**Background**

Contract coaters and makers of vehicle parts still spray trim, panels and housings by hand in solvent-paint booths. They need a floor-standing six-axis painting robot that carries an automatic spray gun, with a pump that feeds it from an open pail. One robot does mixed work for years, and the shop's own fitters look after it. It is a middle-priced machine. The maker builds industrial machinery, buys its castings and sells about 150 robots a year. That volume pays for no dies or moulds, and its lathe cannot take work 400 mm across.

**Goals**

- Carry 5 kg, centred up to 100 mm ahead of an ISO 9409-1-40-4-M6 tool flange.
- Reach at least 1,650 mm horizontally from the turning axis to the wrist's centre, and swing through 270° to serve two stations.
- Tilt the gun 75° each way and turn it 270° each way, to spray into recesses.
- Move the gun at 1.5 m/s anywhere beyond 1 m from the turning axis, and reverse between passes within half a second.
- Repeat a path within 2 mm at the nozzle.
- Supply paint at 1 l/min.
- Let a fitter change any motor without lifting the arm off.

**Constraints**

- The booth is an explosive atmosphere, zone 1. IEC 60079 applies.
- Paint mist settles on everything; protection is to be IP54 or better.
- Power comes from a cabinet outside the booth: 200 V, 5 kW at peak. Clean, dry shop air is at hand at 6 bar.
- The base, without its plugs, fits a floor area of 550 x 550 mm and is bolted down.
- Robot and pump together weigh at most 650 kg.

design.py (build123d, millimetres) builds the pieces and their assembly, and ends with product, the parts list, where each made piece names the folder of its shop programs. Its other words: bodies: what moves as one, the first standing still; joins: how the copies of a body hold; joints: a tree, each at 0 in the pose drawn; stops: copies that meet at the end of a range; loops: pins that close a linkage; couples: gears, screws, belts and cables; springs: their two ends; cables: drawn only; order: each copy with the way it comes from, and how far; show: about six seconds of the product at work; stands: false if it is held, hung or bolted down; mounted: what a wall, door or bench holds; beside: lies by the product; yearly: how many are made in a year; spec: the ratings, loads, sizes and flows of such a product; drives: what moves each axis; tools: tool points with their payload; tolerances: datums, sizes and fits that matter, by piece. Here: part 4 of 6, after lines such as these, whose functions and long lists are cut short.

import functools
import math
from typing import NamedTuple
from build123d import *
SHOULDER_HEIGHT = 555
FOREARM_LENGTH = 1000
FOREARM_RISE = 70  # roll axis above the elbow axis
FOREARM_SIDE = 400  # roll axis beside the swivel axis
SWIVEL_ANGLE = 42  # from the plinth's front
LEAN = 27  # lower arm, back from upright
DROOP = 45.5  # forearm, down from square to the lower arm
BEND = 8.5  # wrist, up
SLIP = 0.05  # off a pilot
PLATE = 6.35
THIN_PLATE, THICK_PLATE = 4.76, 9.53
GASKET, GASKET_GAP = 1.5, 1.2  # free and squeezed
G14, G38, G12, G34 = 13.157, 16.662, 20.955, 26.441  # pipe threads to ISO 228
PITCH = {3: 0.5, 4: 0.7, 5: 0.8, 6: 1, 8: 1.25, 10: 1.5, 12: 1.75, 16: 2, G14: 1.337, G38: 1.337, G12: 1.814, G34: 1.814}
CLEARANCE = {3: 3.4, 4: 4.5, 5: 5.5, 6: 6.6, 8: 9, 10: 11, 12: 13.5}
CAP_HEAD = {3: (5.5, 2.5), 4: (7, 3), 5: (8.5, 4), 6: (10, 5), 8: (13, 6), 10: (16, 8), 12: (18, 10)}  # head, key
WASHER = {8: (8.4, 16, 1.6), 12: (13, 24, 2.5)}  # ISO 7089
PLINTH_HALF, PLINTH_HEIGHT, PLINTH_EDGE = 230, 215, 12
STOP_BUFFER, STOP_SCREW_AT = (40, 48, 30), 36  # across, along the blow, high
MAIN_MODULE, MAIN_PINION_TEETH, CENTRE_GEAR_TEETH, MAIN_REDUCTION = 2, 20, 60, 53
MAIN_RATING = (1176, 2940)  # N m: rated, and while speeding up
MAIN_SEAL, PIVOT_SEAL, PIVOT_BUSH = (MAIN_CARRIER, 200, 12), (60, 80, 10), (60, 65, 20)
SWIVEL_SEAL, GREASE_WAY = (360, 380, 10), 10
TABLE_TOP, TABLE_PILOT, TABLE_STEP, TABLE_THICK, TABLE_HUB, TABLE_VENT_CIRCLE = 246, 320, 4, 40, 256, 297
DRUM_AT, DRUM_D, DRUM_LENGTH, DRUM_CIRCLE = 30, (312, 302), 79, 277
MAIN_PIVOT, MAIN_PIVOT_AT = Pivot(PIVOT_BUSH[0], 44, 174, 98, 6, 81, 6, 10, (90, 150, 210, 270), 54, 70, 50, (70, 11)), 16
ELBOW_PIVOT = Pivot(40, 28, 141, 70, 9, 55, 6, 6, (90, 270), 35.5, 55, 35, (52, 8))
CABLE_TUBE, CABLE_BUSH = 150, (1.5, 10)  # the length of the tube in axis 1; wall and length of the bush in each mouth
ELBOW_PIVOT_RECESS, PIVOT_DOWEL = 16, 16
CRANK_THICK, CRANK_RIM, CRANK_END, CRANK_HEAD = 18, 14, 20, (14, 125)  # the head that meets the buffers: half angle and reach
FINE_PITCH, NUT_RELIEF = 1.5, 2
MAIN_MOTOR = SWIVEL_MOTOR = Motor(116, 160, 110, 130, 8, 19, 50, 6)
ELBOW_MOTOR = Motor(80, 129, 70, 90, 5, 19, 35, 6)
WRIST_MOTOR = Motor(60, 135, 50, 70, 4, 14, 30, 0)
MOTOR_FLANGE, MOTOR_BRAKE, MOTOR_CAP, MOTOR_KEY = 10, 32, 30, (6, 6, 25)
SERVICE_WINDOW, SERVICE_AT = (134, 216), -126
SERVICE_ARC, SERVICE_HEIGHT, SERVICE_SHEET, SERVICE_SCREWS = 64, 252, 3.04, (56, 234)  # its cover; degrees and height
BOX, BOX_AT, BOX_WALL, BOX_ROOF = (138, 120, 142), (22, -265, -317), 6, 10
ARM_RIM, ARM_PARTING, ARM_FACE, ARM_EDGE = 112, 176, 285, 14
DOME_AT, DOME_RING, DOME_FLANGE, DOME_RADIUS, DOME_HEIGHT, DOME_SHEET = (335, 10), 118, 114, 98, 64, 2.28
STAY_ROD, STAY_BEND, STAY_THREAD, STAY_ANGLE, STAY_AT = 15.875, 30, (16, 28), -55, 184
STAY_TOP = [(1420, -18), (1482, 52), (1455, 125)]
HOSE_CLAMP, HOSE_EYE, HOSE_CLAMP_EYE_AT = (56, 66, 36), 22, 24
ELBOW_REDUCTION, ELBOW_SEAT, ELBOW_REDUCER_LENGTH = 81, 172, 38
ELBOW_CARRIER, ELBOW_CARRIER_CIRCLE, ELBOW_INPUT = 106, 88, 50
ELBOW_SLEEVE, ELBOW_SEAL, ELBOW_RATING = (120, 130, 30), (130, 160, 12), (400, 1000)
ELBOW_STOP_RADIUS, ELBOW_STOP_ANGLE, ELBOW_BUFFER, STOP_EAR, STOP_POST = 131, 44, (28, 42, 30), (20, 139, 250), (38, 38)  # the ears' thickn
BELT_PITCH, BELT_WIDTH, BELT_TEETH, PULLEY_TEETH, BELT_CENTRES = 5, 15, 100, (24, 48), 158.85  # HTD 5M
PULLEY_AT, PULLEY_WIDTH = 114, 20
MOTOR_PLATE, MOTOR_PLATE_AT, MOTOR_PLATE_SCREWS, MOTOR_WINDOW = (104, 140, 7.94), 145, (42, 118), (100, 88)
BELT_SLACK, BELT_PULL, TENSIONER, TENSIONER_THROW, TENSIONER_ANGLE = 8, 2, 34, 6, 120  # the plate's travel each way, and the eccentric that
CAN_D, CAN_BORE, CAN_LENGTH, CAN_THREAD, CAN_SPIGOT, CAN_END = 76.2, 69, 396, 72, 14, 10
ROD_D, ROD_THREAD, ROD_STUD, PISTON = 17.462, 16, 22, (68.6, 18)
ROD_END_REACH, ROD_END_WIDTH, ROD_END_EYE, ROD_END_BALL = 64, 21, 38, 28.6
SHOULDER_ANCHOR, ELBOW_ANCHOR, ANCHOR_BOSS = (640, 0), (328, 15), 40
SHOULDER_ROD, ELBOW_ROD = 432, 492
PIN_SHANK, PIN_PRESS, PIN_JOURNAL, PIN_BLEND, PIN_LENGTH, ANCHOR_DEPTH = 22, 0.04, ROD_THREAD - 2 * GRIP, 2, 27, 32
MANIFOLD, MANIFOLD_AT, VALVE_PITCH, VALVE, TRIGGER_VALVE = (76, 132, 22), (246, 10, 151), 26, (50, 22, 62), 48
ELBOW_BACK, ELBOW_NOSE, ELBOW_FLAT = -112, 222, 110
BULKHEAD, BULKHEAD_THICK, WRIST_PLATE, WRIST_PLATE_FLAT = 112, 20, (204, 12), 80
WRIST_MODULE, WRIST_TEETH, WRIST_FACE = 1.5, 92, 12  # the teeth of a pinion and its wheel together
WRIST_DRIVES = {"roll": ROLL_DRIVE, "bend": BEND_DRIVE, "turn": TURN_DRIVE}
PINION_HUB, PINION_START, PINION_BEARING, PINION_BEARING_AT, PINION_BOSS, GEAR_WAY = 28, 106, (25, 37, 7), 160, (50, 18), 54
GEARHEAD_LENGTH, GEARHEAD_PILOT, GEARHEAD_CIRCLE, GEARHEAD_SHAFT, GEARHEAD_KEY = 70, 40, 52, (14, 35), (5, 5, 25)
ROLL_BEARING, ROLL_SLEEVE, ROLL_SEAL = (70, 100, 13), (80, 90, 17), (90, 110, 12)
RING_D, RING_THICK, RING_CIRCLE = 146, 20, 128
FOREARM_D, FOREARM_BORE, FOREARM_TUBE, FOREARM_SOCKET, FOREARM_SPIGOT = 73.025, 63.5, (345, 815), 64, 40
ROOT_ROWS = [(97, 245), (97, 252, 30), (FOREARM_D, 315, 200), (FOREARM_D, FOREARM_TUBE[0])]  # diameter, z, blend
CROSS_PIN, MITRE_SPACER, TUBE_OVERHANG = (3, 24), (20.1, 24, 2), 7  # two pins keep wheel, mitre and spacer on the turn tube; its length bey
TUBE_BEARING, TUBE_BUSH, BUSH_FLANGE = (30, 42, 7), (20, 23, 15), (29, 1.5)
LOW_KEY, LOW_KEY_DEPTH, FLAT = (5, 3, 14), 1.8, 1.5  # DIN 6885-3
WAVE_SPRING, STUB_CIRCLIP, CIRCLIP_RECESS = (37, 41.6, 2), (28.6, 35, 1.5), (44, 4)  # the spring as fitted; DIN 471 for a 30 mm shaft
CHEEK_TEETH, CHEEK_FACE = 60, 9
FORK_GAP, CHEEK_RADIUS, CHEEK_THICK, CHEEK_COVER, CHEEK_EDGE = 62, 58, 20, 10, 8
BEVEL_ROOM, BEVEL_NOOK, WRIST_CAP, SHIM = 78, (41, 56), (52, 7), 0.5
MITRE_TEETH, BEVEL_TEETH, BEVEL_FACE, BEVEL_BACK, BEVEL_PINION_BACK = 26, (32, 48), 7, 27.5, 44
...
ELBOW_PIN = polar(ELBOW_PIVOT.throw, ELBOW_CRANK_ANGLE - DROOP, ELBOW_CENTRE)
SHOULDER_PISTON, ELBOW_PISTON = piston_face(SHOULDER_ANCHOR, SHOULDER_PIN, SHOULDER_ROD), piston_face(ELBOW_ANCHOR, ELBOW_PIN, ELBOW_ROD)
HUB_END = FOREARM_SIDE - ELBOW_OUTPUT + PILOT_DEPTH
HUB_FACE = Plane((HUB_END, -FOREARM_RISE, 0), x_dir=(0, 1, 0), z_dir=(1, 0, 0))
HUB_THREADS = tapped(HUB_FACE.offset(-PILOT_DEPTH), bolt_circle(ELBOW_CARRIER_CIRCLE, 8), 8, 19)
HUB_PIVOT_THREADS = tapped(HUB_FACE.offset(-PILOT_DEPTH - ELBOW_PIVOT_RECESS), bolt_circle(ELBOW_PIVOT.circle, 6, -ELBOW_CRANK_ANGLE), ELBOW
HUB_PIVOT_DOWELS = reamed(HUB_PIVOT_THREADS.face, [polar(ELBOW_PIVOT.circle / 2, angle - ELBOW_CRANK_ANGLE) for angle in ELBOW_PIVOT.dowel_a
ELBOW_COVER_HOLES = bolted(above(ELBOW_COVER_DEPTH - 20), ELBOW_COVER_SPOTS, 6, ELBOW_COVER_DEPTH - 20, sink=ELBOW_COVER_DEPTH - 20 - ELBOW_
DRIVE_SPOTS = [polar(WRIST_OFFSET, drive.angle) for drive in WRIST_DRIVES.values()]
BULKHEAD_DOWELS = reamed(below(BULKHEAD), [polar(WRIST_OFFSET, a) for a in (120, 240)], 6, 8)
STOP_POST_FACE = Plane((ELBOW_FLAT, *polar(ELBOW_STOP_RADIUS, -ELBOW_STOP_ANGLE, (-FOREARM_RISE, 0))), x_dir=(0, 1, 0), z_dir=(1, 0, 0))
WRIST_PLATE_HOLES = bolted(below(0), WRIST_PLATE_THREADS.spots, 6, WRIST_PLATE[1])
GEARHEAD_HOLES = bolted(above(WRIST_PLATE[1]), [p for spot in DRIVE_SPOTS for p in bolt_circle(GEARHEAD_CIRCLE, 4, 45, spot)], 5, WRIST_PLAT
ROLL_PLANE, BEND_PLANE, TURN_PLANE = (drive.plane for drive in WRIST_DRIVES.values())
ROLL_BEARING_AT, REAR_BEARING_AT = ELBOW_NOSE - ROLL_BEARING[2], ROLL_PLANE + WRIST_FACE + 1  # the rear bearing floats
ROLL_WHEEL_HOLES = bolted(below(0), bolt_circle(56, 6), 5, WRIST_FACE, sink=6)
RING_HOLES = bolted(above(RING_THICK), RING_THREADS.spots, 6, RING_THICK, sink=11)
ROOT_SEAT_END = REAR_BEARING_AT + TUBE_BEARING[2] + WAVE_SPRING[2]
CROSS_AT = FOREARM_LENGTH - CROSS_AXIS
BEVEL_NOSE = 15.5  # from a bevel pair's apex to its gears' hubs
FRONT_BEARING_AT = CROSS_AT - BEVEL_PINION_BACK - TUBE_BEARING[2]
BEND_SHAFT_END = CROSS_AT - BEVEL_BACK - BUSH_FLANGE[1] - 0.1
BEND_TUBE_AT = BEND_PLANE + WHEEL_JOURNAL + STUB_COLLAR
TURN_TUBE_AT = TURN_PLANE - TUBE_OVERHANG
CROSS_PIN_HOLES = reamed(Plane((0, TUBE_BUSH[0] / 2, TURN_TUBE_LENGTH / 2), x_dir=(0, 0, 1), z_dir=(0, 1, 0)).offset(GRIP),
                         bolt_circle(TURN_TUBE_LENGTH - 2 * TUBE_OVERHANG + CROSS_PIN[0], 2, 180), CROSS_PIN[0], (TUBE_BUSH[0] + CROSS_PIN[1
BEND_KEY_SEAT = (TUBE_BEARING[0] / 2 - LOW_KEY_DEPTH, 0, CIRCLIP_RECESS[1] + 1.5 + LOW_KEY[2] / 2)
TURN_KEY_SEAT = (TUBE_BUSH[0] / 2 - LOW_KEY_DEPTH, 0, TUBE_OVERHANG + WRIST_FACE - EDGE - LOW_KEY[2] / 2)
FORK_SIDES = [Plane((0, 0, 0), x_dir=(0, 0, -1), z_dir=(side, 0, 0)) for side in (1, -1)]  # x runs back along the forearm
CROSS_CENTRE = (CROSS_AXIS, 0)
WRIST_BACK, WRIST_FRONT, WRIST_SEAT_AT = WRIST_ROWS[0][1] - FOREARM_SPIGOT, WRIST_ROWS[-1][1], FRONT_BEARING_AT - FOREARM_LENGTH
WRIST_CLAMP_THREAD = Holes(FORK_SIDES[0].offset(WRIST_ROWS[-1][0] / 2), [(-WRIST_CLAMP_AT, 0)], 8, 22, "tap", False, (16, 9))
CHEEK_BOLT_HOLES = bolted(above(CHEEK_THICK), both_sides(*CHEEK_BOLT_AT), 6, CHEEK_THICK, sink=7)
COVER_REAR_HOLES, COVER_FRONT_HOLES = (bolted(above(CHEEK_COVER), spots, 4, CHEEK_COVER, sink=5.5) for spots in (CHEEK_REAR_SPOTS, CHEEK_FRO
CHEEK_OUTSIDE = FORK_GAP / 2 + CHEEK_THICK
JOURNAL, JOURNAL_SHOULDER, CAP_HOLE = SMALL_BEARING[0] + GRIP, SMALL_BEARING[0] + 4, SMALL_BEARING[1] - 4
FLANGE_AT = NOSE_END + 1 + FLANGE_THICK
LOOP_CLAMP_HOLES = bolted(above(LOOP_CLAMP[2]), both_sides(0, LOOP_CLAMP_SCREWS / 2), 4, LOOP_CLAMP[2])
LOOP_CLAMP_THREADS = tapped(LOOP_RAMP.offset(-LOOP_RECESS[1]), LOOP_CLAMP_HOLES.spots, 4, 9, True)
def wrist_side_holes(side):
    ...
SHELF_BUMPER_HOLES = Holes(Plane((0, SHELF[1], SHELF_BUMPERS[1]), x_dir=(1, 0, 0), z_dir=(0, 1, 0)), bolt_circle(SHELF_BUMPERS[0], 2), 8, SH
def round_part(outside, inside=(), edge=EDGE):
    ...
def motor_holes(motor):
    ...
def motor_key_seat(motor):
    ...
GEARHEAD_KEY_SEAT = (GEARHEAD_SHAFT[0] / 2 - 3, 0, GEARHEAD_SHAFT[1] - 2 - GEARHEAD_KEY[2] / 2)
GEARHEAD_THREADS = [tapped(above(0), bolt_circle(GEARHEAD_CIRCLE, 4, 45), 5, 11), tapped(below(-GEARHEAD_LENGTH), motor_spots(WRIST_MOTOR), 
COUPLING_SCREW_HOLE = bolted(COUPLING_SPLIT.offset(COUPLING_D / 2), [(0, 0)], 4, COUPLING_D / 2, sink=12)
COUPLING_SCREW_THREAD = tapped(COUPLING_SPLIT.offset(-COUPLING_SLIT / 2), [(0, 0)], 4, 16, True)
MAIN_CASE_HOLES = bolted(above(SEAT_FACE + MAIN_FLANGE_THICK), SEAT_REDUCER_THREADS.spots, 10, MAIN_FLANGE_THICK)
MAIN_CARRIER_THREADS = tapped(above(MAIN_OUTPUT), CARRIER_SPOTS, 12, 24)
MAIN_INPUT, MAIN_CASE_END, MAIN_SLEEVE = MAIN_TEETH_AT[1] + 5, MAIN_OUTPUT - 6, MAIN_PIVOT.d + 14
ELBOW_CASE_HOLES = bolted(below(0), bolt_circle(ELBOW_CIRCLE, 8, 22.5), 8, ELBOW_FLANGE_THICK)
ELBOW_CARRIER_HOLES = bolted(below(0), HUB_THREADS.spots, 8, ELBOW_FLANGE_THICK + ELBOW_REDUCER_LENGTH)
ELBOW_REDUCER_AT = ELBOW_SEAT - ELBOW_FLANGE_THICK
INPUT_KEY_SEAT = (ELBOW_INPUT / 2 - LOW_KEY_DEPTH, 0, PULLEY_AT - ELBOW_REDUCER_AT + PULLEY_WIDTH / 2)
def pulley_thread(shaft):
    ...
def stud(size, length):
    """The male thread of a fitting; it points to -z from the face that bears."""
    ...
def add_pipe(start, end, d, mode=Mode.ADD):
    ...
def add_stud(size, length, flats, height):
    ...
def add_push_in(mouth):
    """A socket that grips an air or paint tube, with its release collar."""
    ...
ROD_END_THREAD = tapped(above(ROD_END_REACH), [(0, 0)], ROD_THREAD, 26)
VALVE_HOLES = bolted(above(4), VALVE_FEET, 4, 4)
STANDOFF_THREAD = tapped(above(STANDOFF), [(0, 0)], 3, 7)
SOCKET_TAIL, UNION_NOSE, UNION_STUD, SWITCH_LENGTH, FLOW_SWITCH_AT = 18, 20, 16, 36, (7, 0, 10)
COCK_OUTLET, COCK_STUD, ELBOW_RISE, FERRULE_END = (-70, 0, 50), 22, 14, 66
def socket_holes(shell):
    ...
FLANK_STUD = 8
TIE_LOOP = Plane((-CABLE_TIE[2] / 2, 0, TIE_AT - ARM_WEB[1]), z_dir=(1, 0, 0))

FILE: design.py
def make_hose_guide():
    eye = Plane((0, 0, GUIDE_HEIGHT), z_dir=(1, 0, 0))
    with BuildPart() as guide:
        add_stud(8, FLANK_STUD, 13, GUIDE_HEIGHT - HOSE_EYE / 2 - 1)
        add(eye * round_part(steps(-5, (HOSE_EYE + 8, 5)), steps(-5, (HOSE_EYE, 5)), 1))
    return guide.part


def make_hose_clamp():
    width, height, thick = HOSE_CLAMP
    with BuildPart() as clamp:
        extrude(oblong(width, height, 22, (0, 17)), thick / 2, both=True)
        add_pipe((0, 40, 0), (0, 62, 0), 13)
        for y, d in ((0, STAY_ROD), (HOSE_CLAMP_EYE_AT, HOSE_EYE)):
            extrude(disc(d, (0, y)), thick, both=True, mode=Mode.SUBTRACT)
        Box(STAY_ROD - SLIP, height, thick, align=(Align.CENTER, Align.MAX, Align.CENTER), mode=Mode.SUBTRACT)
    return clamp.part


def loop_clamp_block():
    along, across, height = LOOP_CLAMP
    with BuildPart() as block:  # its two halves and their rubber liner, drawn shut on the hoses, are one solid
        extrude(oblong(along, across, LOOP_CLAMP_CORNER), height)
        for side in (1, -1):
            bore(Plane((side * along / 2, 0, height / 2), z_dir=(side, 0, 0)), GUN_BUNDLE, along / 2, lead=2)
    return block.part


def make_gun_hose_clamp():
    with BuildPart() as clamp:
        add(loop_clamp_block())
        drill(LOOP_CLAMP_HOLES)
    return clamp.part


def make_wrist_hose_clamp():
    post = GUIDE_HEIGHT - LOOP_CLAMP[2] / 2
    with BuildPart() as clamp:
        add_stud(WRIST_CLAMP_THREAD.d, WRIST_CLAMP_STUD, 13, post)
        with Locations((0, 0, post)):
            add(loop_clamp_block())
            with Locations(LOOP_CLAMP_HOLES.face), Locations(*LOOP_CLAMP_HOLES.spots):
                Cylinder(CAP_HEAD[4][0] / 2, 4, align=ON_BASE)  # its own two screws
    return clamp.part


GUN_MOUTHS = [*(side_hole(29, 0, z) for z in GUN_PORTS), Plane((0, -GUN_TUBE_DROP, -GUN_BRACKET[1] - 4), z_dir=(0, 0, -1))]  # trigger, fan and atomising air, paint
GUN_FEED = 104  # where the paint tube enters the barrel


def make_gun_body():
    middle = -GUN_BRACKET[1] / 2
    with BuildPart() as body:  # its ways are left out
        revolve(half_section([*steps(0.5 - GUN_BRACKET[1], (GUN_STUB - SLIP, middle - 3), (GUN_STUB - 2, middle + 3), (GUN_STUB - SLIP, 0)), *GUN_BODY]), Axis.Z)
        add_pipe((0, 0, 7), (0, -GUN_TUBE_DROP, 7), 10)
        add_pipe((0, -GUN_TUBE_DROP, -1), (0, -GUN_TUBE_DROP, 20), 11.6)
        add_pipe((0, -GUN_TUBE_DROP, 0), (0, -GUN_TUBE_DROP, GUN_FEED + 24), 8)
        add_pipe((0, -GUN_TUBE_DROP - 12, GUN_FEED), (0, -22, GUN_FEED), 13)
        for mouth in GUN_MOUTHS:
            add_push_in(mouth)
    return body.part

def make_gun_barrel():
    with BuildPart() as barrel:
        revolve(half_section(GUN_BARREL), Axis.Z)
        add_pipe((0, -GUN_TUBE_DROP, GUN_FEED), (0, -22, GUN_FEED), 13, Mode.SUBTRACT)
    return barrel.part


# ---- Paint pump: the origin is the middle of its foot
PUMP_THREADS = tapped(below(0), corners(*PUMP_FEET, (0, -10)), 6, 11)
PUMP_INLET = tapped(below(0), [(0, -PUMP_PORTS)], G12, 14)
PUMP_OUTLET = tapped(Plane((-24, PUMP_PORTS, REGULATOR_AT[1]), x_dir=(0, 0, 1), z_dir=(-1, 0, 0)), [(0, 0)], G38, 12)
PUMP_AIR_PORT = tapped(Plane((46, 50, 132), x_dir=(0, 0, -1), z_dir=(1, 0, 0)), [(0, 0)], G14, 11)
PUMP_COCK_PORT = tapped(Plane((76, 40, 36), x_dir=(0, 0, -1), z_dir=(1, 0, 0)), [(0, 0)], G14, 11)
REGULATOR_REACH = -REGULATOR_AT[0] + PUMP_OUTLET.face.origin.X
GAUGE_PORT = tapped(Plane((GAUGE_RISE, 0, REGULATOR_REACH), x_dir=(0, 0, 1), z_dir=(1, 0, 0)), [(0, 0)], G14, 11)
RETURN_OUTLET, DELIVERY_OUTLET = (-98, 0, REGULATOR_REACH + 51), (0, 40, REGULATOR_REACH)


def make_pump():
    half = PUMP_LENGTH / 2
    with BuildPart() as chambers:
        revolve(half_section([(60, -half), (PUMP_D - 24, 12 - half), *steps(12 - half, (PUMP_D, 34 - half), (PUMP_D - 36, half - 34), (PUMP_D, half - 12)), (PUMP_D - 24, half - 12), (60, half)], edge=2), Axis.Z)
        with PolarLocations(PUMP_D / 2 - 6, 6):
            Cylinder(6.5, PUMP_LENGTH - 10)  # tie bolts
    with BuildPart() as pump:
        with Locations(Plane((0, 0, PUMP_HEIGHT), x_dir=(1, 0, 0), z_dir=(0, -1, 0))):
            add(chambers.part)
        extrude(oblong(64, PUMP_LENGTH + 4, 10), 24)
        extrude(above(120) * oblong(48, 30, 3, (0, PUMP_PORTS)), REGULATOR_AT[1] - 104)  # outlet check valves
        extrude(above(100) * oblong(70, 40, 6, (11, 50)), 46)  # air valve
        add_pipe((0, PUMP_PORTS, 152), (0, 50, 152), 24)
        add_pipe((30, 40, 36), tuple(PUMP_COCK_PORT.face.origin), 22)
        add_pipe((0, 50, 140), (0, 50, 196), 12)
        add_pipe((-8, 50, 190), (48, 50, 190), 10)  # carrying handle
        drill(PUMP_THREADS, PUMP_INLET, PUMP_OUTLET, PUMP_AIR_PORT, PUMP_COCK_PORT)
    return pump.part


def make_paint_regulator():
    middle, (low, _, out) = REGULATOR_REACH, RETURN_OUTLET
    with BuildPart() as regulator:
        add_stud(G38, 10, 22, 14)
        add_pipe((0, 0, 0), (0, 0, out + 8), 14)
        with Locations(Plane((0, 0, middle), z_dir=(0, -1, 0))):
            add(round_part([(44, -22), (72, -8), (72, 8), (40, 22), (20, 40)]))
        add_pipe((-56, 0, middle), (GAUGE_RISE, 0, middle), 10)
        add_pipe((GAUGE_RISE - 24, 0, middle), (GAUGE_RISE, 0, middle), 18)
        add_pipe((0, 0, middle), DELIVERY_OUTLET, 12)
        add_pipe((0, 0, out), RETURN_OUTLET, 12)
        add_pipe((low + 14, 0, out), RETURN_OUTLET, 18)
        add_pipe((-40, 0, out), (-40, 0, out + 30), 9)  # return cock
        drill(GAUGE_PORT)
    return regulator.part


def make_gauge():
    with BuildPart() as gauge:
        add_stud(G14, 10, 14, 14)
        with Locations(Plane((0, 0, 40), z_dir=(0, 1, 0))):
            add(round_part(steps(-14, (63, 14)), edge=3))
    return gauge.part


def make_air_regulator():
    with BuildPart() as regulator:
        add_stud(G14, 9, 17, 50)
        add_pipe((-16, 0, 24), (16, 0, 24), 36)
        add_pipe((0, 0, 30), (52, 0, 30), 20)
    return regulator.part


def make_pump_cock():
    with BuildPart() as cock:
        add_stud(G14, 9, 24, 34)
        add_pipe((0, 0, 20), (-20, 0, 20), 9)
        add_pipe((-19, 0, 17), (30, 0, 70), 7)
    return cock.part


INLET_MOUTH = (-44, 0, INLET_DROP)


def make_suction_elbow():
    with BuildPart() as elbow:
        add_stud(G12, 12, 22, INLET_DROP + 14)
        add_pipe((14, 0, INLET_DROP), INLET_MOUTH, 20)
        extrude(Plane((INLET_MOUTH[0] + 18, 0, INLET_DROP), z_dir=(1, 0, 0)) * hexagon(27), 12)  # union nut
        add_pipe((INLET_MOUTH[0] + 14, 0, INLET_DROP), INLET_MOUTH, HOSE_FERRULE[0])
        add_pipe((0, 0, INLET_DROP), INLET_MOUTH, 12, Mode.SUBTRACT)
        add_pipe((0, 0, -12), (0, 0, INLET_DROP + 7), 13, Mode.SUBTRACT)
    return elbow.part


def make_hose_ferrule():
    d, length = HOSE_FERRULE
    return round_part(steps(-length, (d, 0)), steps(-length, (SUCTION_TUBE[0] - SLIP, 0)), 1)  # with the hose's end in it


def make_strainer():
    d, height = STRAINER
    with BuildPart() as strainer:  # its mesh rim is drawn closed
        revolve(half_section([(d - 10, 0), (d, 6), (d, 24), (d - 30, height - 14), (28, height - 12), (28, height)]), Axis.Z)
        bore(above(height), SUCTION_TUBE[0] + 0.2, 14)
        bore(above(height), SUCTION_TUBE[0] - 3, height, lead=0)
    return strainer.part


def make_stand_foot():
    d, length = STAND_FOOT
    with BuildPart() as foot:
        revolve(half_section([(d - 14, -14), (d, -6, 8), (d, 12, 30), (d - 10, length - 14)]), Axis.Z)
        bore(above(length - 14), STAND_TUBE - 0.3, length - 14)
    return foot.part


def make_bumper():
    stem = SHELF_BUMPER_HOLES.d
    return round_part([(stem - 1, -SHELF_SHEET - 5), (stem + 1.6, -SHELF_SHEET), *steps(-SHELF_SHEET, (stem, 0), (22, 10)), (14, 16)], edge=0)


def make_wrist_cap():
    d, width = WRIST_CAP
    with BuildPart() as cap:
        revolve(half_section(steps(-width, (d + 0.3, 0))), Axis.Z)
        bore(below(-width), d - 4, width - 2)
    return cap.part


def make_pivot_cap():
    return round_part([*steps(-2.5, (CAP_HOLE + 1.4, 0), (PIVOT_CAP, 1.5)), (PIVOT_CAP - 12, 3)])


# ======================================================================== Where everything sits
class Seat(NamedTuple):
    """A place on one of the robot's bodies."""
    body: str
    place: Location

    def __mul__(self, move):
        return Seat(self.body, self.place * (move.location if isinstance(move, Plane) else move))

    def of(self, body):
        return Seat(body, self.place)

    def up(self, z):
        return self * Pos(0, 0, z)

    def turned(self, angle):
        return self * Rot(0, 0, angle)

    def over(self):
        return self * Rot(180, 0, 0)

    def at(self, holes):
        """The seats of what goes into these holes."""
        return [self * holes.face * Pos(*spot, -holes.sink[1] if holes.sink else 0) for spot in holes.spots]

    def point(self, x=0, y=0, z=0):
        return (self.place * Pos(x, y, z)).position

    def way(self, x=0, y=0, z=1):
        return self.point(x, y, z) - self.point()


PIECES, SEATS, SCREWS = {}, {}, {}
IRON, CAST_ALUMINIUM, ALUMINIUM = "cast iron", "aluminium A356", "aluminium 6061-T6"
MILD_STEEL, C45, GEAR_STEEL, STAINLESS, BRASS, NITRILE = "mild steel S235", "steel C45", "alloy steel 42CrMo4", "stainless steel 304", "brass C260", "rubber NBR"
GREY, ORANGE, BLACK, BRIGHT, STEEL, ZINC, RUBBER = "#b3a096 paint", "#fbb060 paint", "black paint", "aluminium", "steel", "zinc steel", "black rubber"


def made(name, material, finish, *seats, **more):
    PIECES[name], SEATS[name] = {"folder": name.lower().replace(" ", "_"), "material": material, "finish": finish, **more}, seats


def bought(name, what, material, finish, grams, *seats, **more):
    PIECES[name], SEATS[name] = {"bought": what, "material": material, "finish": finish, "grams": grams, **more}, seats


def standard(name, norm, size, length, *seats):
    PIECES[name], SEATS[name], SCREWS[name] = {"bought": f"{norm} {'' if norm == 'ISO2338' else 'M'}{size}x{length}"}, seats, (norm, size, length)


def screws(name, length, holes, *seats, norm="ISO4762"):
    size = max(size for size in CLEARANCE if size < holes.d)
    standard(name, norm, size, length, *(spot for seat in seats for spot in seat.at(holes)))


def washers(name, size, *seats):
    """Gives the seats of what bears on them."""
    PIECES[name], SEATS[name] = {"bought": f"ISO7089 M{size}"}, seats
    return [seat.up(WASHER[size][2]) for seat in seats]


def button_screws(*words):
    screws(*words, norm="ISO7380")


def set_screws(name, length, hole, radius, *seats):
    """Their tips bear on a shaft of this radius."""
    proud = math.hypot(hole.face.origin.X, hole.face.origin.Y) - radius - length
    standard(name, "ISO4026", hole.d, length, *(seat.at(hole)[0].up(-proud) for seat in seats))


def dowels(name, length, holes, *seats):
    standard(name, "ISO2338", holes.d, length, *(spot.up(-holes.depth) for seat in seats for spot in seat.at(holes)))


def figures(vector):
    return [round(value, 9) for value in vector]


def threads(*patterns):
    return [{"male": False, "d": holes.d, "pitch": PITCH[holes.d], "from": figures(holes.face.from_local_coords(spot)), "to": figures(holes.face.from_local_coords((*spot, -holes.depth)))}
            for holes in patterns for spot in holes.spots]


def turned_thread(male, d, start, end):
    return {"male": male, "d": d, "pitch": PITCH.get(d, FINE_PITCH), "from": [0, 0, start], "to": [0, 0, end]}


def nut_thread(pivot):
    return turned_thread(True, pivot.thread, pivot.length, crank_top(pivot))


def bearing(name, what, grams, *seats):
    """Each of seats: the outer ring's seat, and the body that carries the inner ring."""
    bought(f"{name} outer ring", what, "bearing steel", STEEL, round(0.55 * grams), *(seat for seat, _ in seats))
    bought(f"{name} inner ring", what, "bearing steel", STEEL, round(0.45 * grams), *(seat.of(body) for seat, body in seats))


def seal(name, size, grams, *seats):
    bought(name, "radial shaft seal {} x {} x {}, FKM".format(*size), "rubber FKM", RUBBER, grams, *seats)


MOTOR_PARTS = {"housing": (ALUMINIUM, BLACK, 0.2), "stator": ("electrical steel", "copper", 0.27), "rotor": (C45, STEEL, 0.22), "brake": (C45, BLACK, 0.25), "resolver": (ALUMINIUM, "#a8281e paint", 0.06)}


def servo(name, rating, grams, seats, rotors):
    for part, (material, finish, share) in MOTOR_PARTS.items():
        bought(f"{name} {part}", f"AC servo motor 200 V {rating}, with 24 V spring brake, resolver and thermal protector", material, finish, round(grams * share), *(rotors if part == "rotor" else seats))


# ---- The six axes
BASE = Seat("base", Location())
SWIVEL = BASE.of("swivel").turned(SWIVEL_ANGLE - 90)
COLUMN = SWIVEL.up(SHOULDER_HEIGHT)
SHOULDER = COLUMN * Plane((0, 0, 0), x_dir=(0, 0, 1), z_dir=(0, -1, 0))
ARM = SHOULDER.of("lower arm").turned(LEAN)
ELBOW_AXIS = (ARM.of("elbow") * Pos(*ELBOW_CENTRE, FOREARM_SIDE)).turned(-DROOP)
ELBOW = ELBOW_AXIS * Plane((FOREARM_RISE, 0, 0), x_dir=(0, 0, -1), z_dir=(0, -1, 0))
FOREARM = ELBOW.of("forearm")
WRIST = FOREARM.up(FOREARM_LENGTH)
HEAD = WRIST.of("head") * Rot(-BEND, 0, 0)
TOOL = HEAD.of("tool")
SQUEEZE = (GASKET_GAP - GASKET) / 2

# ---- Plinth
PAD_COVERS = [(BASE * pad).up(GASKET_GAP) for pad in PADS]
BOARD_COVER, CONNECTOR_PLATE = PAD_COVERS[2:]
HATCH_LID = (BASE * HATCH_THREADS.face).up(GASKET_GAP)
BOARD_SEAT = (BOARD_COVER * Pos(*PAD_WINDOW[3], -STANDOFF)).over()
SOCKETS = [CONNECTOR_PLATE * Pos(*shell.spot, THICK_PLATE) for shell in SHELLS]
AIR_UNION, PRESSURE_SWITCH = CONNECTOR_PLATE.at(SUPPLY_PORTS)[0], CONNECTOR_PLATE.at(from_behind(SUPPLY_PORTS))[1]
ARM_UNIONS = ARM.at(AIR_PORTS)
made("Plinth", IRON, GREY, BASE)
made("Plinth cover", MILD_STEEL, GREY, *PAD_COVERS[:2])
made("Board cover", MILD_STEEL, GREY, BOARD_COVER)
made("Connector plate", MILD_STEEL, GREY, CONNECTOR_PLATE)
made("Plinth gasket", NITRILE, RUBBER, *((BASE * pad).up(SQUEEZE) for pad in PADS))
button_screws("Plinth cover screw", 20, PAD_COVER_HOLES, *PAD_COVERS)
made("Hatch lid", MILD_STEEL, GREY, HATCH_LID)
made("Hatch gasket", NITRILE, RUBBER, HATCH_LID.up(SQUEEZE - GASKET_GAP))
button_screws("Hatch screw", 12, HATCH_LID_HOLES, HATCH_LID)
made("Measuring board", "FR4", "green plastic", BOARD_SEAT)
bought("Board standoff", "hexagon standoff M3 x 12, male and female", "brass", "brass", 2.5, *BOARD_COVER.at(from_behind(STANDOFF_THREADS)), threads=stud(3, 6) + threads(STANDOFF_THREAD))
screws("Board screw", 6, BOARD_HOLES, BOARD_SEAT)
for name, insert, grams, shell, seat in zip(("Power socket", "Signal socket"), ("28, 37 poles", "20, 17 poles"), (110, 55), SHELLS, SOCKETS):
    bought(name, f"circular box receptacle MIL-DTL-5015 shell {insert}, 500 V 13 A, with flange gasket", ALUMINIUM, "#55583c paint", grams, seat)
    screws(f"{name} screw", 10, socket_holes(shell), seat)
bought("Purge air union", "bulkhead push-in union G1/2 for 8 mm tube, with a side bleed", "brass", "chrome", 70, *CONNECTOR_PLATE.at(PURGE_PORT), threads=stud(G12, UNION_STUD))
bought("Supply union", "bulkhead push-in union G1/4 for 8 mm tube", STAINLESS, "chrome", 30, AIR_UNION, *ARM_UNIONS, threads=stud(G14, UNION_STUD))
bought("Pressure switch", "differential pressure switch, 0.5 and 44 mbar, 24 V 0.1 A, intrinsically safe, reference port G1/4", "brass", "brass", 70, PRESSURE_SWITCH, threads=stud(G14, 9))

# ---- Drives of axes 1 and 2
MAIN_AXES = ("swivel", "shoulder")
DRIVES = TABLE, DRUM = SWIVEL.up(TABLE_TOP).turned(90).over(), SHOULDER.up(DRUM_AT).turned(180)
MAIN_MOTORS = [(drive * Pos(MOTOR_CENTRE)).turned(angle) for drive, angle in zip(DRIVES, (180, 90))]
MAIN_ROTORS = [motor.of(f"{axis} rotor") for motor, axis in zip(MAIN_MOTORS, MAIN_AXES)]
MAIN_PIVOTS = [drive.up(MAIN_PIVOT_AT) for drive in DRIVES]
MAIN_REDUCER = f"hollow cycloidal reducer {MAIN_REDUCTION}:1, {MAIN_RATING[0]} N m, with main bearings and centre gear"
seal("Swivel seal", SWIVEL_SEAL, 160, BASE.up(PLINTH_HEIGHT).over())
seal("Pivot seal", PIVOT_SEAL, 30, BASE.up(CARRIER_FLOOR - PIVOT_SEAL[2]), ARM.up(ARM_BUSH_AT).over())
made("Swivel table", IRON, GREY, TABLE)
made("Shoulder drum", IRON, GREY, DRUM)
screws("Drum screw", 55, DRUM_HOLES, DRUM)
dowels("Drum dowel", 26, COLUMN_DRUM_DOWELS, COLUMN)
made("Cable tube", GEAR_STEEL, STEEL, MAIN_PIVOTS[0])
made("Main pivot", GEAR_STEEL, STEEL, MAIN_PIVOTS[1], threads=[nut_thread(MAIN_PIVOT)])
bought("Main cable bush", f"flanged cable bush for a {MAIN_PIVOT.bore} mm bore", "PA6", "black plastic", 3, MAIN_PIVOTS[0].up(CABLE_TUBE), MAIN_PIVOTS[1].up(MAIN_PIVOT.length))
bought("Main pivot dowel", f"hardened dowel pin {MAIN_PIVOT.dowel} m6 x {PIVOT_DOWEL}, steel, ISO 8734", "bearing steel", STEEL, 10, *(spot.up(-SEAT_PIVOT_DOWELS.depth) for drive in DRIVES for spot in drive.at(SEAT_PIVOT_DOWELS)))
screws("Main pivot screw", 16, pivot_holes(MAIN_PIVOT), *MAIN_PIVOTS)
bought("Main reducer case", MAIN_REDUCER, GEAR_STEEL, "blackened steel", 8200, *DRIVES)
bought("Main reducer carrier", MAIN_REDUCER, GEAR_STEEL, STEEL, 10400, BASE.up(TABLE_TOP).over(), ARM.up(DRUM_AT), threads=threads(MAIN_CARRIER_THREADS))
bought("Main reducer centre gear", MAIN_REDUCER, GEAR_STEEL, STEEL, 1600, *(drive.of(f"{axis} centre gear").turned(180 / CENTRE_GEAR_TEETH) for drive, axis in zip(DRIVES, MAIN_AXES)))
bought("Main reducer seal", MAIN_REDUCER, "rubber FKM", RUBBER, 110, *(drive.up(MAIN_CASE_END).over() for drive in DRIVES))
screws("Main case screw", 45, MAIN_CASE_HOLES, *DRIVES)
screws("Plinth carrier screw", 60, PLINTH_CARRIER_HOLES, BASE)
standard("Arm carrier screw", "ISO4762", 12, 40, *washers("Arm carrier washer", 12, *ARM.at(ARM_CARRIER_HOLES)))
bought("Pivot bush", "wrapped bush ISO 3547, {} x {} x {}, PTFE-lined bronze".format(*PIVOT_BUSH), "phosphor bronze", "brass", 80, ARM.up(ARM_BUSH_AT))
servo("Swivel motor", "1500 W, 4.77 N m at 3000 rpm", 9600, MAIN_MOTORS[:1], MAIN_ROTORS[:1])
servo("Shoulder motor", "2000 W, 9.55 N m at 2000 rpm, 3000 rpm at most", 11500, MAIN_MOTORS[1:], MAIN_ROTORS[1:])
screws("Main flange screw", 20, motor_holes(MAIN_MOTOR), *MAIN_MOTORS)
made("Main pinion", GEAR_STEEL, STEEL, *MAIN_ROTORS)
set_screws("Main pinion screw", 6, MAIN_PINION_SCREW, MAIN_MOTOR.shaft / 2, *MAIN_ROTORS)

# ---- Swivel housing and air box
SERVICE_COVER, BOX_BRACKET, AIR_BOX = COLUMN.up(SERVICE_AT).turned(90), COLUMN * BOX_PAD_FACE, COLUMN * Pos(BOX_AT)
BOX_ELBOW, = AIR_BOX.over().at(BOX_LID_PORT)
made("Swivel housing", IRON, GREY, COLUMN)
screws("Housing screw", 30, from_behind(COLUMN_FOOT_HOLES), COLUMN)
dowels("Housing dowel", 26, TABLE_DOWEL, TABLE)
made("Housing cover", MILD_STEEL, GREY, SERVICE_COVER)
made("Housing gasket", "foam", RUBBER, SERVICE_COVER)
standard("Housing cover screw", "ISO7380", 6, 16, *(SERVICE_COVER.at(hole)[0] for hole in service_holes(SERVICE_COVER_RADIUS, SERVICE_SHEET)))
bought("Relief valve", "purge relief valve G3/4 with flow switch, 24 V 0.1 A, intrinsically safe", ALUMINIUM, BLACK, 190, *COLUMN.at(VENT_PORT), threads=stud(G34, 16))
made("Box bracket", MILD_STEEL, BLACK, BOX_BRACKET)
screws("Box bracket screw", 20, BRACKET_PAD_HOLES, BOX_BRACKET)
bought("Hose grommet", "long rubber grommet for an 8 mm hose", NITRILE, RUBBER, 8, BOX_BRACKET)
made("Air box", CAST_ALUMINIUM, GREY, AIR_BOX)
button_screws("Air box screw", 16, BRACKET_BOX_HOLES, BOX_BRACKET)
made("Box lid", MILD_STEEL, GREY, AIR_BOX.over())
button_screws("Box lid screw", 16, BOX_LID_HOLES, AIR_BOX.over())
bought("Box elbow", "bulkhead elbow G3/8, for a 12 mm hose outside and an 8 mm push-in tube inside", "brass", "chrome", 75, BOX_ELBOW, threads=stud(G38, 9))

# ---- Lower arm
ARM_COVER = ARM.up(ARM_FACE + GASKET_GAP)
DOME = ARM_COVER * Pos(*DOME_AT, PLATE + GASKET_GAP)
(AIR_COCK,), (FLOW_SEAT,) = ARM.at(COCK_PORT), ARM.at(FLOW_REGULATOR_THREAD)
STOPS = [*(BASE * stop for stop in SWIVEL_STOPS), *(ARM * stop for stop in ARM_STOPS)]
GUIDES = [ARM * hole.face for hole in GUIDE_THREADS]
TIE_POSTS = [post.turned(math.degrees(math.atan2(HARNESS_WAY.Y, HARNESS_WAY.X))) for post in ARM.at(TIE_POST_THREADS)]
MANIFOLD_SEAT = (ARM * Pos(MANIFOLD_AT)).over()
VALVES = MANIFOLD_SEAT.at(VALVE_FEEDS)
MANIFOLD_ELBOW = MANIFOLD_SEAT.at(GALLERY_PORT)[0].turned(90)
STAY_CROWN = Vector(STAY_TOP[1]) - Vector(STAY_TOP[0])
STAY_CLAMP = ARM * Plane(Vector(STAY_PATH[2]) + STAY_CROWN / 2, x_dir=(0, 0, 1), z_dir=STAY_CROWN)
STAY_STUD = {"male": True, "d": STAY_THREAD[0], "pitch": PITCH[STAY_THREAD[0]], "from": figures(STAY_PATH[0]), "to": figures(Vector(STAY_PATH[0]) + Vector(polar(STAY_THREAD[1], STAY_ANGLE)))}
made("Lower arm", CAST_ALUMINIUM, ORANGE, ARM, threads=threads(STAY_PORT))
made("Arm cover", MILD_STEEL, ORANGE, ARM_COVER)
made("Foot cover", MILD_STEEL, ORANGE, ARM_COVER)
made("Arm gasket", NITRILE, RUBBER, ARM.up(ARM_FACE + SQUEEZE))
button_screws("Arm cover screw", 16, bolted(above(PLATE), ARM_COVER_THREADS.spots, 5, PLATE), ARM_COVER)
made("Seam strap", MILD_STEEL, ZINC, ARM.up(ARM_FACE - THICK_PLATE))
button_screws("Seam screw", 16, bolted(above(PLATE), STRAP_THREADS.spots, 5, PLATE), ARM_COVER)
made("Dome gasket", NITRILE, RUBBER, DOME.up(SQUEEZE - GASKET_GAP))
made("Dome", "aluminium 3003-H14", ORANGE, DOME)
button_screws("Dome screw", 8, DOME_HOLES, DOME)
made("Hood", CAST_ALUMINIUM, ORANGE, ARM)
made("Hood gasket", NITRILE, RUBBER, ARM.up(HOOD_SEAT + SQUEEZE))
button_screws("Hood screw", 16, from_behind(HOOD_HOLES), ARM)
bought("Air cock", "bulkhead angle ball valve G3/8, for a 12 mm hose outside and an 8 mm push-in tube inside", "brass", "chrome", 320, AIR_COCK, threads=stud(G38, COCK_STUD))
made("Manifold", ALUMINIUM, BRIGHT, MANIFOLD_SEAT)
screws("Manifold screw", 25, MANIFOLD_HOLES, MANIFOLD_SEAT)
bought("Manifold elbow", "push-in elbow G1/4 for 8 mm tube", "brass", "chrome", 55, MANIFOLD_ELBOW, threads=stud(G14, 9))
bought("Air transducer", "electro-pneumatic regulator 24 V 3 W, manifold type", ALUMINIUM, "#c8c8c0 plastic", 150, *VALVES[1:])
bought("Trigger valve", "3/2 solenoid valve 24 V 2 W, manifold type", ALUMINIUM, "black plastic", 120, VALVES[0])
screws("Valve screw", 12, VALVE_HOLES, *VALVES)
bought("Flow regulator", "air-piloted paint regulator, 0 to 4 bar, on an M8 stud", STAINLESS, "stainless steel", 280, FLOW_SEAT, threads=stud(FLOW_REGULATOR_THREAD.d, FLANK_STUD))
bought("Hose guide", "standoff hose eye M8", ALUMINIUM, BRIGHT, 24, *GUIDES, threads=stud(8, FLANK_STUD))
bought("Tie post", "standoff cable tie mount M8", ALUMINIUM, BRIGHT, 26, *TIE_POSTS, threads=stud(TIE_POST_THREADS.d, 11))
bought("Cable tie", "cable tie 4.8 x 200", "PA6", "black plastic", 1.3, *(post * TIE_LOOP for post in TIE_POSTS), flexible=True)
bought("Stop buffer", "polyurethane block buffer {} x {} x {}, 90 Shore A".format(*STOP_BUFFER), "TPU", "#b5442c plastic", 65, *STOPS)
screws("Stop screw", 30, BUFFER_HOLE, *STOPS)
made("Hose stay", GEAR_STEEL, ZINC, ARM, threads=[STAY_STUD])
PIECES["Stay nut"], SEATS["Stay nut"] = {"bought": f"ISO4035 M{STAY_THREAD[0]}"}, ARM.at(STAY_PORT)
bought("Hose clamp", "twin hose clamp block for a 16 mm rod", "PP", "black plastic", 110, STAY_CLAMP)

# ---- Elbow drive
ELBOW_REDUCER = f"hollow cycloidal reducer {ELBOW_REDUCTION}:1, {ELBOW_RATING[0]} N m, with main bearings and input shaft"
ELBOW_CASE = ARM * Pos(*ELBOW_CENTRE, ELBOW_REDUCER_AT)
ELBOW_SHAFT = ELBOW_CASE.of("elbow input").turned(90)  # the pulley's set screw faces down the open tray
ELBOW_OUTPUT_SEAT = (ELBOW * HUB_THREADS.face).up(ELBOW_CARRIER_HOLES.depth).over()
ELBOW_PIVOT_SEAT = (ELBOW * HUB_PIVOT_THREADS.face).turned(-ELBOW_CRANK_ANGLE)
ELBOW_MOTOR_SEAT = (ARM * Pos(*ELBOW_MOTOR_CENTRE, MOTOR_PLATE_AT)).over().turned(180)
ELBOW_ROTOR = ELBOW_MOTOR_SEAT.of("elbow rotor")
PULLEYS = ELBOW_ROTOR.up(MOTOR_PLATE_AT - PULLEY_AT).over(), ELBOW_SHAFT.up(PULLEY_AT - ELBOW_REDUCER_AT)
bought("Elbow reducer case", ELBOW_REDUCER, GEAR_STEEL, "blackened steel", 3100, ELBOW_CASE)
bought("Elbow reducer carrier", ELBOW_REDUCER, GEAR_STEEL, STEEL, 3300, ELBOW_OUTPUT_SEAT)
bought("Elbow reducer input", ELBOW_REDUCER, GEAR_STEEL, STEEL, 400, ELBOW_SHAFT)
screws("Elbow case screw", 35, ELBOW_CASE_HOLES, ELBOW_CASE)
screws("Elbow carrier screw", 75, ELBOW_CARRIER_HOLES, ELBOW_OUTPUT_SEAT)
seal("Elbow seal", ELBOW_SEAL, 80, (ARM * Pos(*ELBOW_CENTRE, ARM_FACE)).over())
bought("Elbow seal sleeve", "hardened and plunge-ground inner ring IR {} x {} x {}".format(*ELBOW_SLEEVE), "bearing steel", STEEL, 460, (ELBOW * HUB_FACE).up(ELBOW_FLAT - HUB_END))
bought("Elbow buffer", "polyurethane buffer sleeve {} x {} x {}, 90 Shore A".format(*ELBOW_BUFFER), "TPU", "black plastic", 27, (ELBOW * STOP_POST_FACE).up(STOP_POST[1]))
made("Elbow pivot", GEAR_STEEL, STEEL, ELBOW_PIVOT_SEAT, threads=[nut_thread(ELBOW_PIVOT)])
bought("Elbow cable bush", f"flanged cable bush for a {ELBOW_PIVOT.bore} mm bore", "PA6", "black plastic", 2, ELBOW_PIVOT_SEAT.up(ELBOW_PIVOT.length))
dowels("Elbow pivot dowel", PIVOT_DOWEL, HUB_PIVOT_DOWELS, ELBOW)
screws("Elbow pivot screw", 20, pivot_holes(ELBOW_PIVOT), ELBOW_PIVOT_SEAT)
made("Motor plate", MILD_STEEL, ZINC, ELBOW_MOTOR_SEAT)
made("Belt tensioner", MILD_STEEL, ZINC, ARM.at(MOTOR_PLATE_THREADS)[-1].turned(TENSIONER_ANGLE))
standard("Motor plate screw", "ISO4762", 8, 25, *washers("Motor plate washer", 8, *(boss.up(MOTOR_PLATE[2]) for boss in ARM.at(MOTOR_PLATE_THREADS))))
servo("Elbow motor", "750 W, 2.39 N m at 3000 rpm, 5000 rpm at most", 3200, [ELBOW_MOTOR_SEAT], [ELBOW_ROTOR])
screws("Elbow flange screw", 16, motor_holes(ELBOW_MOTOR), ELBOW_MOTOR_SEAT)
bought("Motor key", "parallel key DIN6885 A {} x {} x {}".format(*MOTOR_KEY), C45, STEEL, 7, *(rotor * Pos(motor_key_seat(MAIN_MOTOR)) for rotor in MAIN_ROTORS), ELBOW_ROTOR * Pos(motor_key_seat(ELBOW_MOTOR)))
for name, teeth, shaft, grams, pulley in zip(("Motor pulley", "Reducer pulley"), PULLEY_TEETH, (ELBOW_MOTOR.shaft, ELBOW_INPUT), (140, 440), PULLEYS):
    bought(name, f"timing pulley HTD 5M, {teeth} teeth, keyed bore {shaft}", C45, "blackened steel", grams, pulley, threads=threads(pulley_thread(shaft)))
    set_screws(f"{name} screw", 6, pulley_thread(shaft), shaft / 2, pulley)
bought("Belt", f"timing belt round-tooth {BELT_PITCH} mm, {BELT_WIDTH} wide, endless, {BELT_PITCH * BELT_TEETH} long, {BELT_TEETH} teeth", "rubber", RUBBER, 26,
       ARM * Pos(*ELBOW_MOTOR_CENTRE, PULLEY_AT + (PULLEY_WIDTH - BELT_WIDTH) / 2), flexible=True)

# ---- Balancers: each can hangs on the lower arm, and its rod pulls a crank on the neighbouring link
BALANCED = ("shoulder", "elbow")
CRANKS = SHOULDER.up(SHOULDER_CRANK_TOP - CRANK_THICK), ELBOW_PIVOT_SEAT.up(crank_top(ELBOW_PIVOT) - CRANK_THICK)
BALL_AT = PIN_BLEND + ROD_END_WIDTH / 2

def can_seat(axis, anchor, pin, z):
    along = Vector(pin) - Vector(anchor)
    return ARM.of(f"{axis} can") * Plane((*anchor, z), x_dir=(-along.Y, along.X, 0), z_dir=along)


CANS = can_seat("shoulder", SHOULDER_ANCHOR, SHOULDER_PIN, SHOULDER_CRANK_TOP + BALL_AT), can_seat("elbow", ELBOW_ANCHOR, ELBOW_PIN, ELBOW_CRANK_TOP - BALL_AT)
PISTONS = [can.of(f"{axis} rod").up(z) for can, axis, z in zip(CANS, BALANCED, (SHOULDER_PISTON, ELBOW_PISTON))]
CRANK_EYES = [piston.up(rod - 2 * ROD_STUD + ROD_END_REACH).over() for piston, rod in zip(PISTONS, (SHOULDER_ROD, ELBOW_ROD))]
ROD_END = "rod end PHS 16, bore 16, tapped M16"
CAN_PLUG = turned_thread(True, CAN_THREAD, CAN_END + CAN_SPIGOT, CAN_END + CAN_RELIEF[1])
for name, pivot, crank_seat, rod, piston, can in zip(("Shoulder", "Elbow"), (MAIN_PIVOT, ELBOW_PIVOT), CRANKS, (SHOULDER_ROD, ELBOW_ROD), PISTONS, CANS):
    made(f"{name} crank", GEAR_STEEL, "blackened steel", crank_seat)
    bought(f"{name} crank nut", f"slotted ring nut DIN 981 KM {pivot.thread // 5}, M{pivot.thread} x {FINE_PITCH}", C45, "blackened steel", 140 if pivot is MAIN_PIVOT else 65, crank_seat.up(CRANK_THICK),
           threads=[turned_thread(False, pivot.thread, 0, pivot.nut[1])])
    made(f"{name} rod", C45, STEEL, piston.up(-ROD_STUD), threads=[turned_thread(True, ROD_THREAD, end, end + side * (ROD_STUD - STUD_RELIEF[1])) for end, side in ((0, 1), (rod, -1))])
    made(f"{name} spring", "spring steel", "blackened steel", piston.of(can.body))
made("Balancer can", MILD_STEEL, ZINC, *(can.up(ROD_END_REACH + CAN_END) for can in CANS), threads=[turned_thread(False, CAN_THREAD, end, end + side * (CAN_SPIGOT + 2)) for end, side in ((0, 1), (CAN_LENGTH, -1))])
made("Balancer foot", C45, ZINC, *(can.up(ROD_END_REACH) for can in CANS), threads=[CAN_PLUG, turned_thread(True, ROD_THREAD, -ROD_STUD, -STUD_RELIEF[1])])
made("Balancer cap", IRON, STEEL, *(can.up(ROD_END_REACH + 2 * CAN_END + CAN_LENGTH).over() for can in CANS), threads=[CAN_PLUG])
made("Balancer piston", IRON, STEEL, *(piston.up(-PISTON[1]) for piston in PISTONS), threads=threads(PISTON_THREAD))
bought("Rod end eye", ROD_END, C45, ZINC, 157, CANS[0], CRANK_EYES[0], CANS[1], CRANK_EYES[1], threads=threads(ROD_END_THREAD))
bought("Rod end ball", ROD_END, "bearing steel", "chrome", 53, CANS[0].of(ARM.body), CRANK_EYES[0].of(SWIVEL.body), CANS[1].of(ARM.body), CRANK_EYES[1].of(ELBOW.body))
made("Anchor pin", GEAR_STEEL, STEEL, *ARM.at(SHOULDER_ANCHOR_HOLE), *ARM.at(ELBOW_ANCHOR_HOLE))
made("Crank pin", GEAR_STEEL, STEEL, *CRANKS[0].at(crank_pin_hole(MAIN_PIVOT)), *CRANKS[1].at(crank_pin_hole(ELBOW_PIVOT)))
bought("Pin circlip", "shaft circlip DIN 471 16 x 1", "spring steel", "blackened steel", 1, *(pin.up(PIN_BLEND + ROD_END_WIDTH + SLIP) for pin in SEATS["Anchor pin"] + SEATS["Crank pin"]), flexible=True)

# ---- Elbow housing and wrist drives
ELBOW_COVER, WRIST_PLATE_SEAT = ELBOW.up(ELBOW_BACK - GASKET_GAP).over(), ELBOW.up(BULKHEAD - WRIST_PLATE[1])
BEVEL_STAGE = BEVEL_TEETH[1] / BEVEL_TEETH[0]
BEND_PHASE, TURN_PHASE = BEND + 3 * 180 / CHEEK_TEETH, BEND + 180 / MITRE_TEETH
WHEEL_PHASES = {"roll": 0, "bend": BEND_PHASE * BEVEL_STAGE - 180 / BEVEL_TEETH[0], "turn": 180 / CHEEK_TEETH - TURN_PHASE + 7 * 180 / MITRE_TEETH}
GEARHEADS = [WRIST_PLATE_SEAT * Pos(spot) for spot in DRIVE_SPOTS]
WRIST_MOTORS = [gearhead.up(-GEARHEAD_LENGTH) for gearhead in GEARHEADS]
WRIST_ROTORS = [motor.of(f"{axis} rotor") for motor, axis in zip(WRIST_MOTORS, WRIST_DRIVES)]
OUTPUTS = [gearhead.of(f"{axis} pinion").turned(drive.angle + (drive.angle - WHEEL_PHASES[axis]) * drive.stage + 180 + 180 / drive.teeth) for gearhead, (axis, drive) in zip(GEARHEADS, WRIST_DRIVES.items())]
WRIST_PINIONS = [output.up(PINION_START - BULKHEAD + WRIST_PLATE[1]) for output in OUTPUTS]
made("Elbow housing", CAST_ALUMINIUM, ORANGE, ELBOW)
made("Elbow cover", CAST_ALUMINIUM, ORANGE, ELBOW_COVER)
made("Elbow gasket", NITRILE, RUBBER, ELBOW_COVER.up(SQUEEZE - GASKET_GAP))
screws("Elbow cover screw", 45, ELBOW_COVER_HOLES, ELBOW_COVER)
made("Wrist motor plate", ALUMINIUM, BRIGHT, WRIST_PLATE_SEAT)
screws("Wrist plate screw", 20, WRIST_PLATE_HOLES, WRIST_PLATE_SEAT)
dowels("Wrist plate dowel", 16, BULKHEAD_DOWELS, ELBOW)
servo("Wrist motor", "400 W, 1.27 N m at 3000 rpm, 5000 rpm at most", 1700, WRIST_MOTORS, WRIST_ROTORS)
screws("Wrist flange screw", 20, motor_holes(WRIST_MOTOR), *WRIST_MOTORS)
for (axis, drive), gearhead, rotor, output, pinion in zip(WRIST_DRIVES.items(), GEARHEADS, WRIST_ROTORS, OUTPUTS, WRIST_PINIONS):
    name, what = f"{axis.capitalize()} gearhead", f"planetary gearbox size 60, {drive.gearhead}:1, 40 N m, 6 arcmin"
    made(f"{axis.capitalize()} pinion", GEAR_STEEL, STEEL, pinion)
    bought(f"{name} case", what, GEAR_STEEL, "blackened steel", 700, gearhead, threads=threads(*GEARHEAD_THREADS))
    bought(f"{name} sun", what, GEAR_STEEL, STEEL, 120, gearhead.of(rotor.body), threads=threads(COUPLING_SCREW_THREAD))
    bought(f"{name} output", what, GEAR_STEEL, STEEL, 280, output)
screws("Coupling screw", 12, COUPLING_SCREW_HOLE, *(gearhead.of(rotor.body) for gearhead, rotor in zip(GEARHEADS, WRIST_ROTORS)))
screws("Gearhead screw", 16, GEARHEAD_HOLES, WRIST_PLATE_SEAT)
bought("Gearhead key", "parallel key DIN6885 A {} x {} x {}".format(*GEARHEAD_KEY), C45, STEEL, 5, *(output * Pos(GEARHEAD_KEY_SEAT) for output in OUTPUTS))
bearing("Pinion bearing", "ball bearing 61805-2RS, {} x {} x {}".format(*PINION_BEARING), 22, *((pinion.of(ELBOW.body).up(PINION_BEARING_AT - PINION_START), pinion.body) for pinion in WRIST_PINIONS))

# ---- Forearm and wrist; each gear is turned so that a tooth meets a gap of the one that it drives
SIDES = BEND_SIDE, TURN_SIDE = [WRIST * side for side in FORK_SIDES]
CHEEKS, CHEEK_COVERS = ([side.up(z) for side in SIDES] for z in (FORK_GAP / 2, CHEEK_OUTSIDE))
BEND_GEAR = (BEND_SIDE.of("bend gear") * Pos(CROSS_CENTRE)).turned(BEND_PHASE)
TURN_GEAR = (TURN_SIDE.of("turn gear") * Pos(CROSS_CENTRE)).turned(180 / CHEEK_TEETH - TURN_PHASE)
HEAD_GEAR = TURN_SIDE.of("head gear").turned(TURN_PHASE)
CHEEK_GEARS = BEND_GEAR, TURN_GEAR, HEAD_GEAR
BEND_SHAFT = FOREARM.of("bend tube").turned(WHEEL_PHASES["bend"])
TURN_SHAFT = FOREARM.of("turn tube").turned(WHEEL_PHASES["turn"])
FLAT_DRIVEN = BEVEL_PINION, TUBE_MITRE, HEAD_MITRE = BEND_SHAFT.of("bevel pinion").up(CROSS_AT).over(), TURN_SHAFT.of("tube mitre").up(CROSS_AT).over(), HEAD_GEAR.of("head mitre")
ADAPTER_SEAT = TOOL.up(FLANGE_AT)
GUN_BRACKET_SEAT = ADAPTER_SEAT.up(ADAPTER[1])
GUN = GUN_BRACKET_SEAT.up(GUN_BRACKET[1])
WRIST_CLAMP, GUN_CLAMP = WRIST.at(WRIST_CLAMP_THREAD)[0].turned(180), GUN_BRACKET_SEAT * LOOP_CLAMP_THREADS.face
bearing("Roll bearing", "crossed roller bearing {} x {} x {}".format(*ROLL_BEARING), 350, (ELBOW.up(ROLL_BEARING_AT), FOREARM.body))
made("Bearing ring", STAINLESS, "stainless steel", ELBOW.up(ELBOW_NOSE))
screws("Ring screw", 20, RING_HOLES, ELBOW.up(ELBOW_NOSE))
seal("Roll seal", ROLL_SEAL, 45, ELBOW.up(ELBOW_NOSE + RING_THICK).over())
made("Forearm root", ALUMINIUM, ORANGE, FOREARM)
made("Roll seal sleeve", "stainless steel 420", "stainless steel", FOREARM.up(ROOT_ROWS[0][1] - ROLL_SLEEVE[2]))
made("Forearm tube", ALUMINIUM, ORANGE, FOREARM.up(FOREARM_TUBE[0]))
made("Wrist body", ALUMINIUM, ORANGE, WRIST)
bought("Wrist cap", "sealing cap {} x {}".format(*WRIST_CAP), "rubber FKM", RUBBER, 18, WRIST.up(WRIST_FRONT))
made("Roll wheel", GEAR_STEEL, STEEL, FOREARM.up(ROLL_PLANE))
screws("Roll wheel screw", 16, ROLL_WHEEL_HOLES, FOREARM.up(ROLL_PLANE))
made("Bend tube", MILD_STEEL, STEEL, BEND_SHAFT.up(BEND_TUBE_AT))
WHEEL_STUB, PINION_STUB = BEND_SHAFT.up(BEND_PLANE), BEND_SHAFT.up(BEND_SHAFT_END).over()
made("Wheel stub", MILD_STEEL, STEEL, WHEEL_STUB)
made("Pinion stub", MILD_STEEL, STEEL, PINION_STUB)
made("Bend wheel", GEAR_STEEL, STEEL, BEND_SHAFT.up(BEND_PLANE))
made("Turn tube", C45, STEEL, TURN_SHAFT.up(TURN_TUBE_AT))
dowels("Cross pin", CROSS_PIN[1], CROSS_PIN_HOLES, *SEATS["Turn tube"])
made("Turn wheel", GEAR_STEEL, STEEL, TURN_SHAFT.up(TURN_PLANE))
bought("Low key", "low parallel key DIN 6885-3 A {} x {} x {}".format(*LOW_KEY), C45, STEEL, 1,
       BEND_SHAFT.up(BEND_PLANE) * Pos(BEND_KEY_SEAT), TURN_SHAFT.up(TURN_TUBE_AT) * Pos(TURN_KEY_SEAT), ELBOW_SHAFT * Pos(INPUT_KEY_SEAT))
bearing("Tube bearing", "ball bearing 61806-2RS, {} x {} x {}".format(*TUBE_BEARING), 26, *((FOREARM.up(z), BEND_SHAFT.body) for z in (REAR_BEARING_AT, FRONT_BEARING_AT)))
bought("Tube bush", "flanged bush {} x {} x {}, PTFE-lined bronze".format(*TUBE_BUSH), "phosphor bronze", "brass", 16, WHEEL_STUB, PINION_STUB)
bought("Wave washer", "wave spring washer for a 42 mm bore, 0.5 thick, 4 high free, 75 N at 2", "spring steel", "blackened steel", 1, FOREARM.up(ROOT_SEAT_END - WAVE_SPRING[2]), flexible=True)
bought("Stub circlip", "shaft circlip DIN 471 30 x 1.5", "spring steel", "blackened steel", 3, WHEEL_STUB.up(CIRCLIP_RECESS[1] - STUB_CIRCLIP[2]), flexible=True)
for name, teeth, grams, seats in (("Bevel pinion", BEVEL_TEETH[0], 80, [BEVEL_PINION]), ("Bevel wheel", BEVEL_TEETH[1], 150, [BEND_GEAR]),
                                  ("Mitre gear", MITRE_TEETH, 60, [TUBE_MITRE, TURN_GEAR, HEAD_MITRE, TOOL])):
    bought(name, f"straight bevel gear, module {WRIST_MODULE}, {teeth} teeth, hardened, finished bore with a flat", GEAR_STEEL, "blackened steel", grams, *seats)
BEVEL_SHAFTS = *CHEEK_GEARS, TOOL, TUBE_MITRE.of(TURN_SHAFT.body)
bought("Snap ring", "flat wire snap ring SW 20 for a 20 mm shaft", "spring steel", "blackened steel", 1, *(shaft.up(BEVEL_NOSE - SNAP_RING[2]) for shaft in BEVEL_SHAFTS[:-1]), flexible=True)
# A shim behind each bevel gear is chosen at assembly, to set the pair's backlash.
bought("Bevel shim", f"shim ring 20 x 26 x {SHIM}", "spring steel", STEEL, 1, *(shaft.up(BEVEL_BACK - SHIM) for shaft in BEVEL_SHAFTS))
bought("Mitre spacer", "spacer ring {:.0f} x {} x {}".format(*MITRE_SPACER), "spring steel", STEEL, 2, BEVEL_SHAFTS[-1].up(BEVEL_NOSE - MITRE_SPACER[2]))
bought("Pinion shim", f"shim ring 30 x 36 x {SHIM}", "spring steel", STEEL, 1, BEVEL_PINION.of(BEND_SHAFT.body).up(BEVEL_PINION_BACK - SHIM))
made("Cheek", ALUMINIUM, ORANGE, *CHEEKS)
screws("Cheek screw", 25, CHEEK_BOLT_HOLES, *CHEEKS)
dowels("Cheek dowel", 32, wrist_side_holes(Plane.XY)[2], *SIDES)
made("Cheek cover", ALUMINIUM, ORANGE, *CHEEK_COVERS)
screws("Cheek cover long screw", 35, COVER_REAR_HOLES, *CHEEK_COVERS)
screws("Cheek cover short screw", 12, COVER_FRONT_HOLES, *CHEEK_COVERS)
bought("Pivot cap", f"sealing cap for a {CAP_HOLE} mm bore", NITRILE, RUBBER, 6, *(cover.up(CHEEK_COVER) for cover in CHEEK_COVERS))
made("Cheek gear", GEAR_STEEL, STEEL, *CHEEK_GEARS)
bearing("Gear bearing", "ball bearing 6004-2RS, {} x {} x {}".format(*INNER_BEARING), 69, *((gear.of(seat.body).up(BEVEL_BACK), gear.body) for gear, seat in zip(CHEEK_GEARS, (WRIST, WRIST, HEAD))))
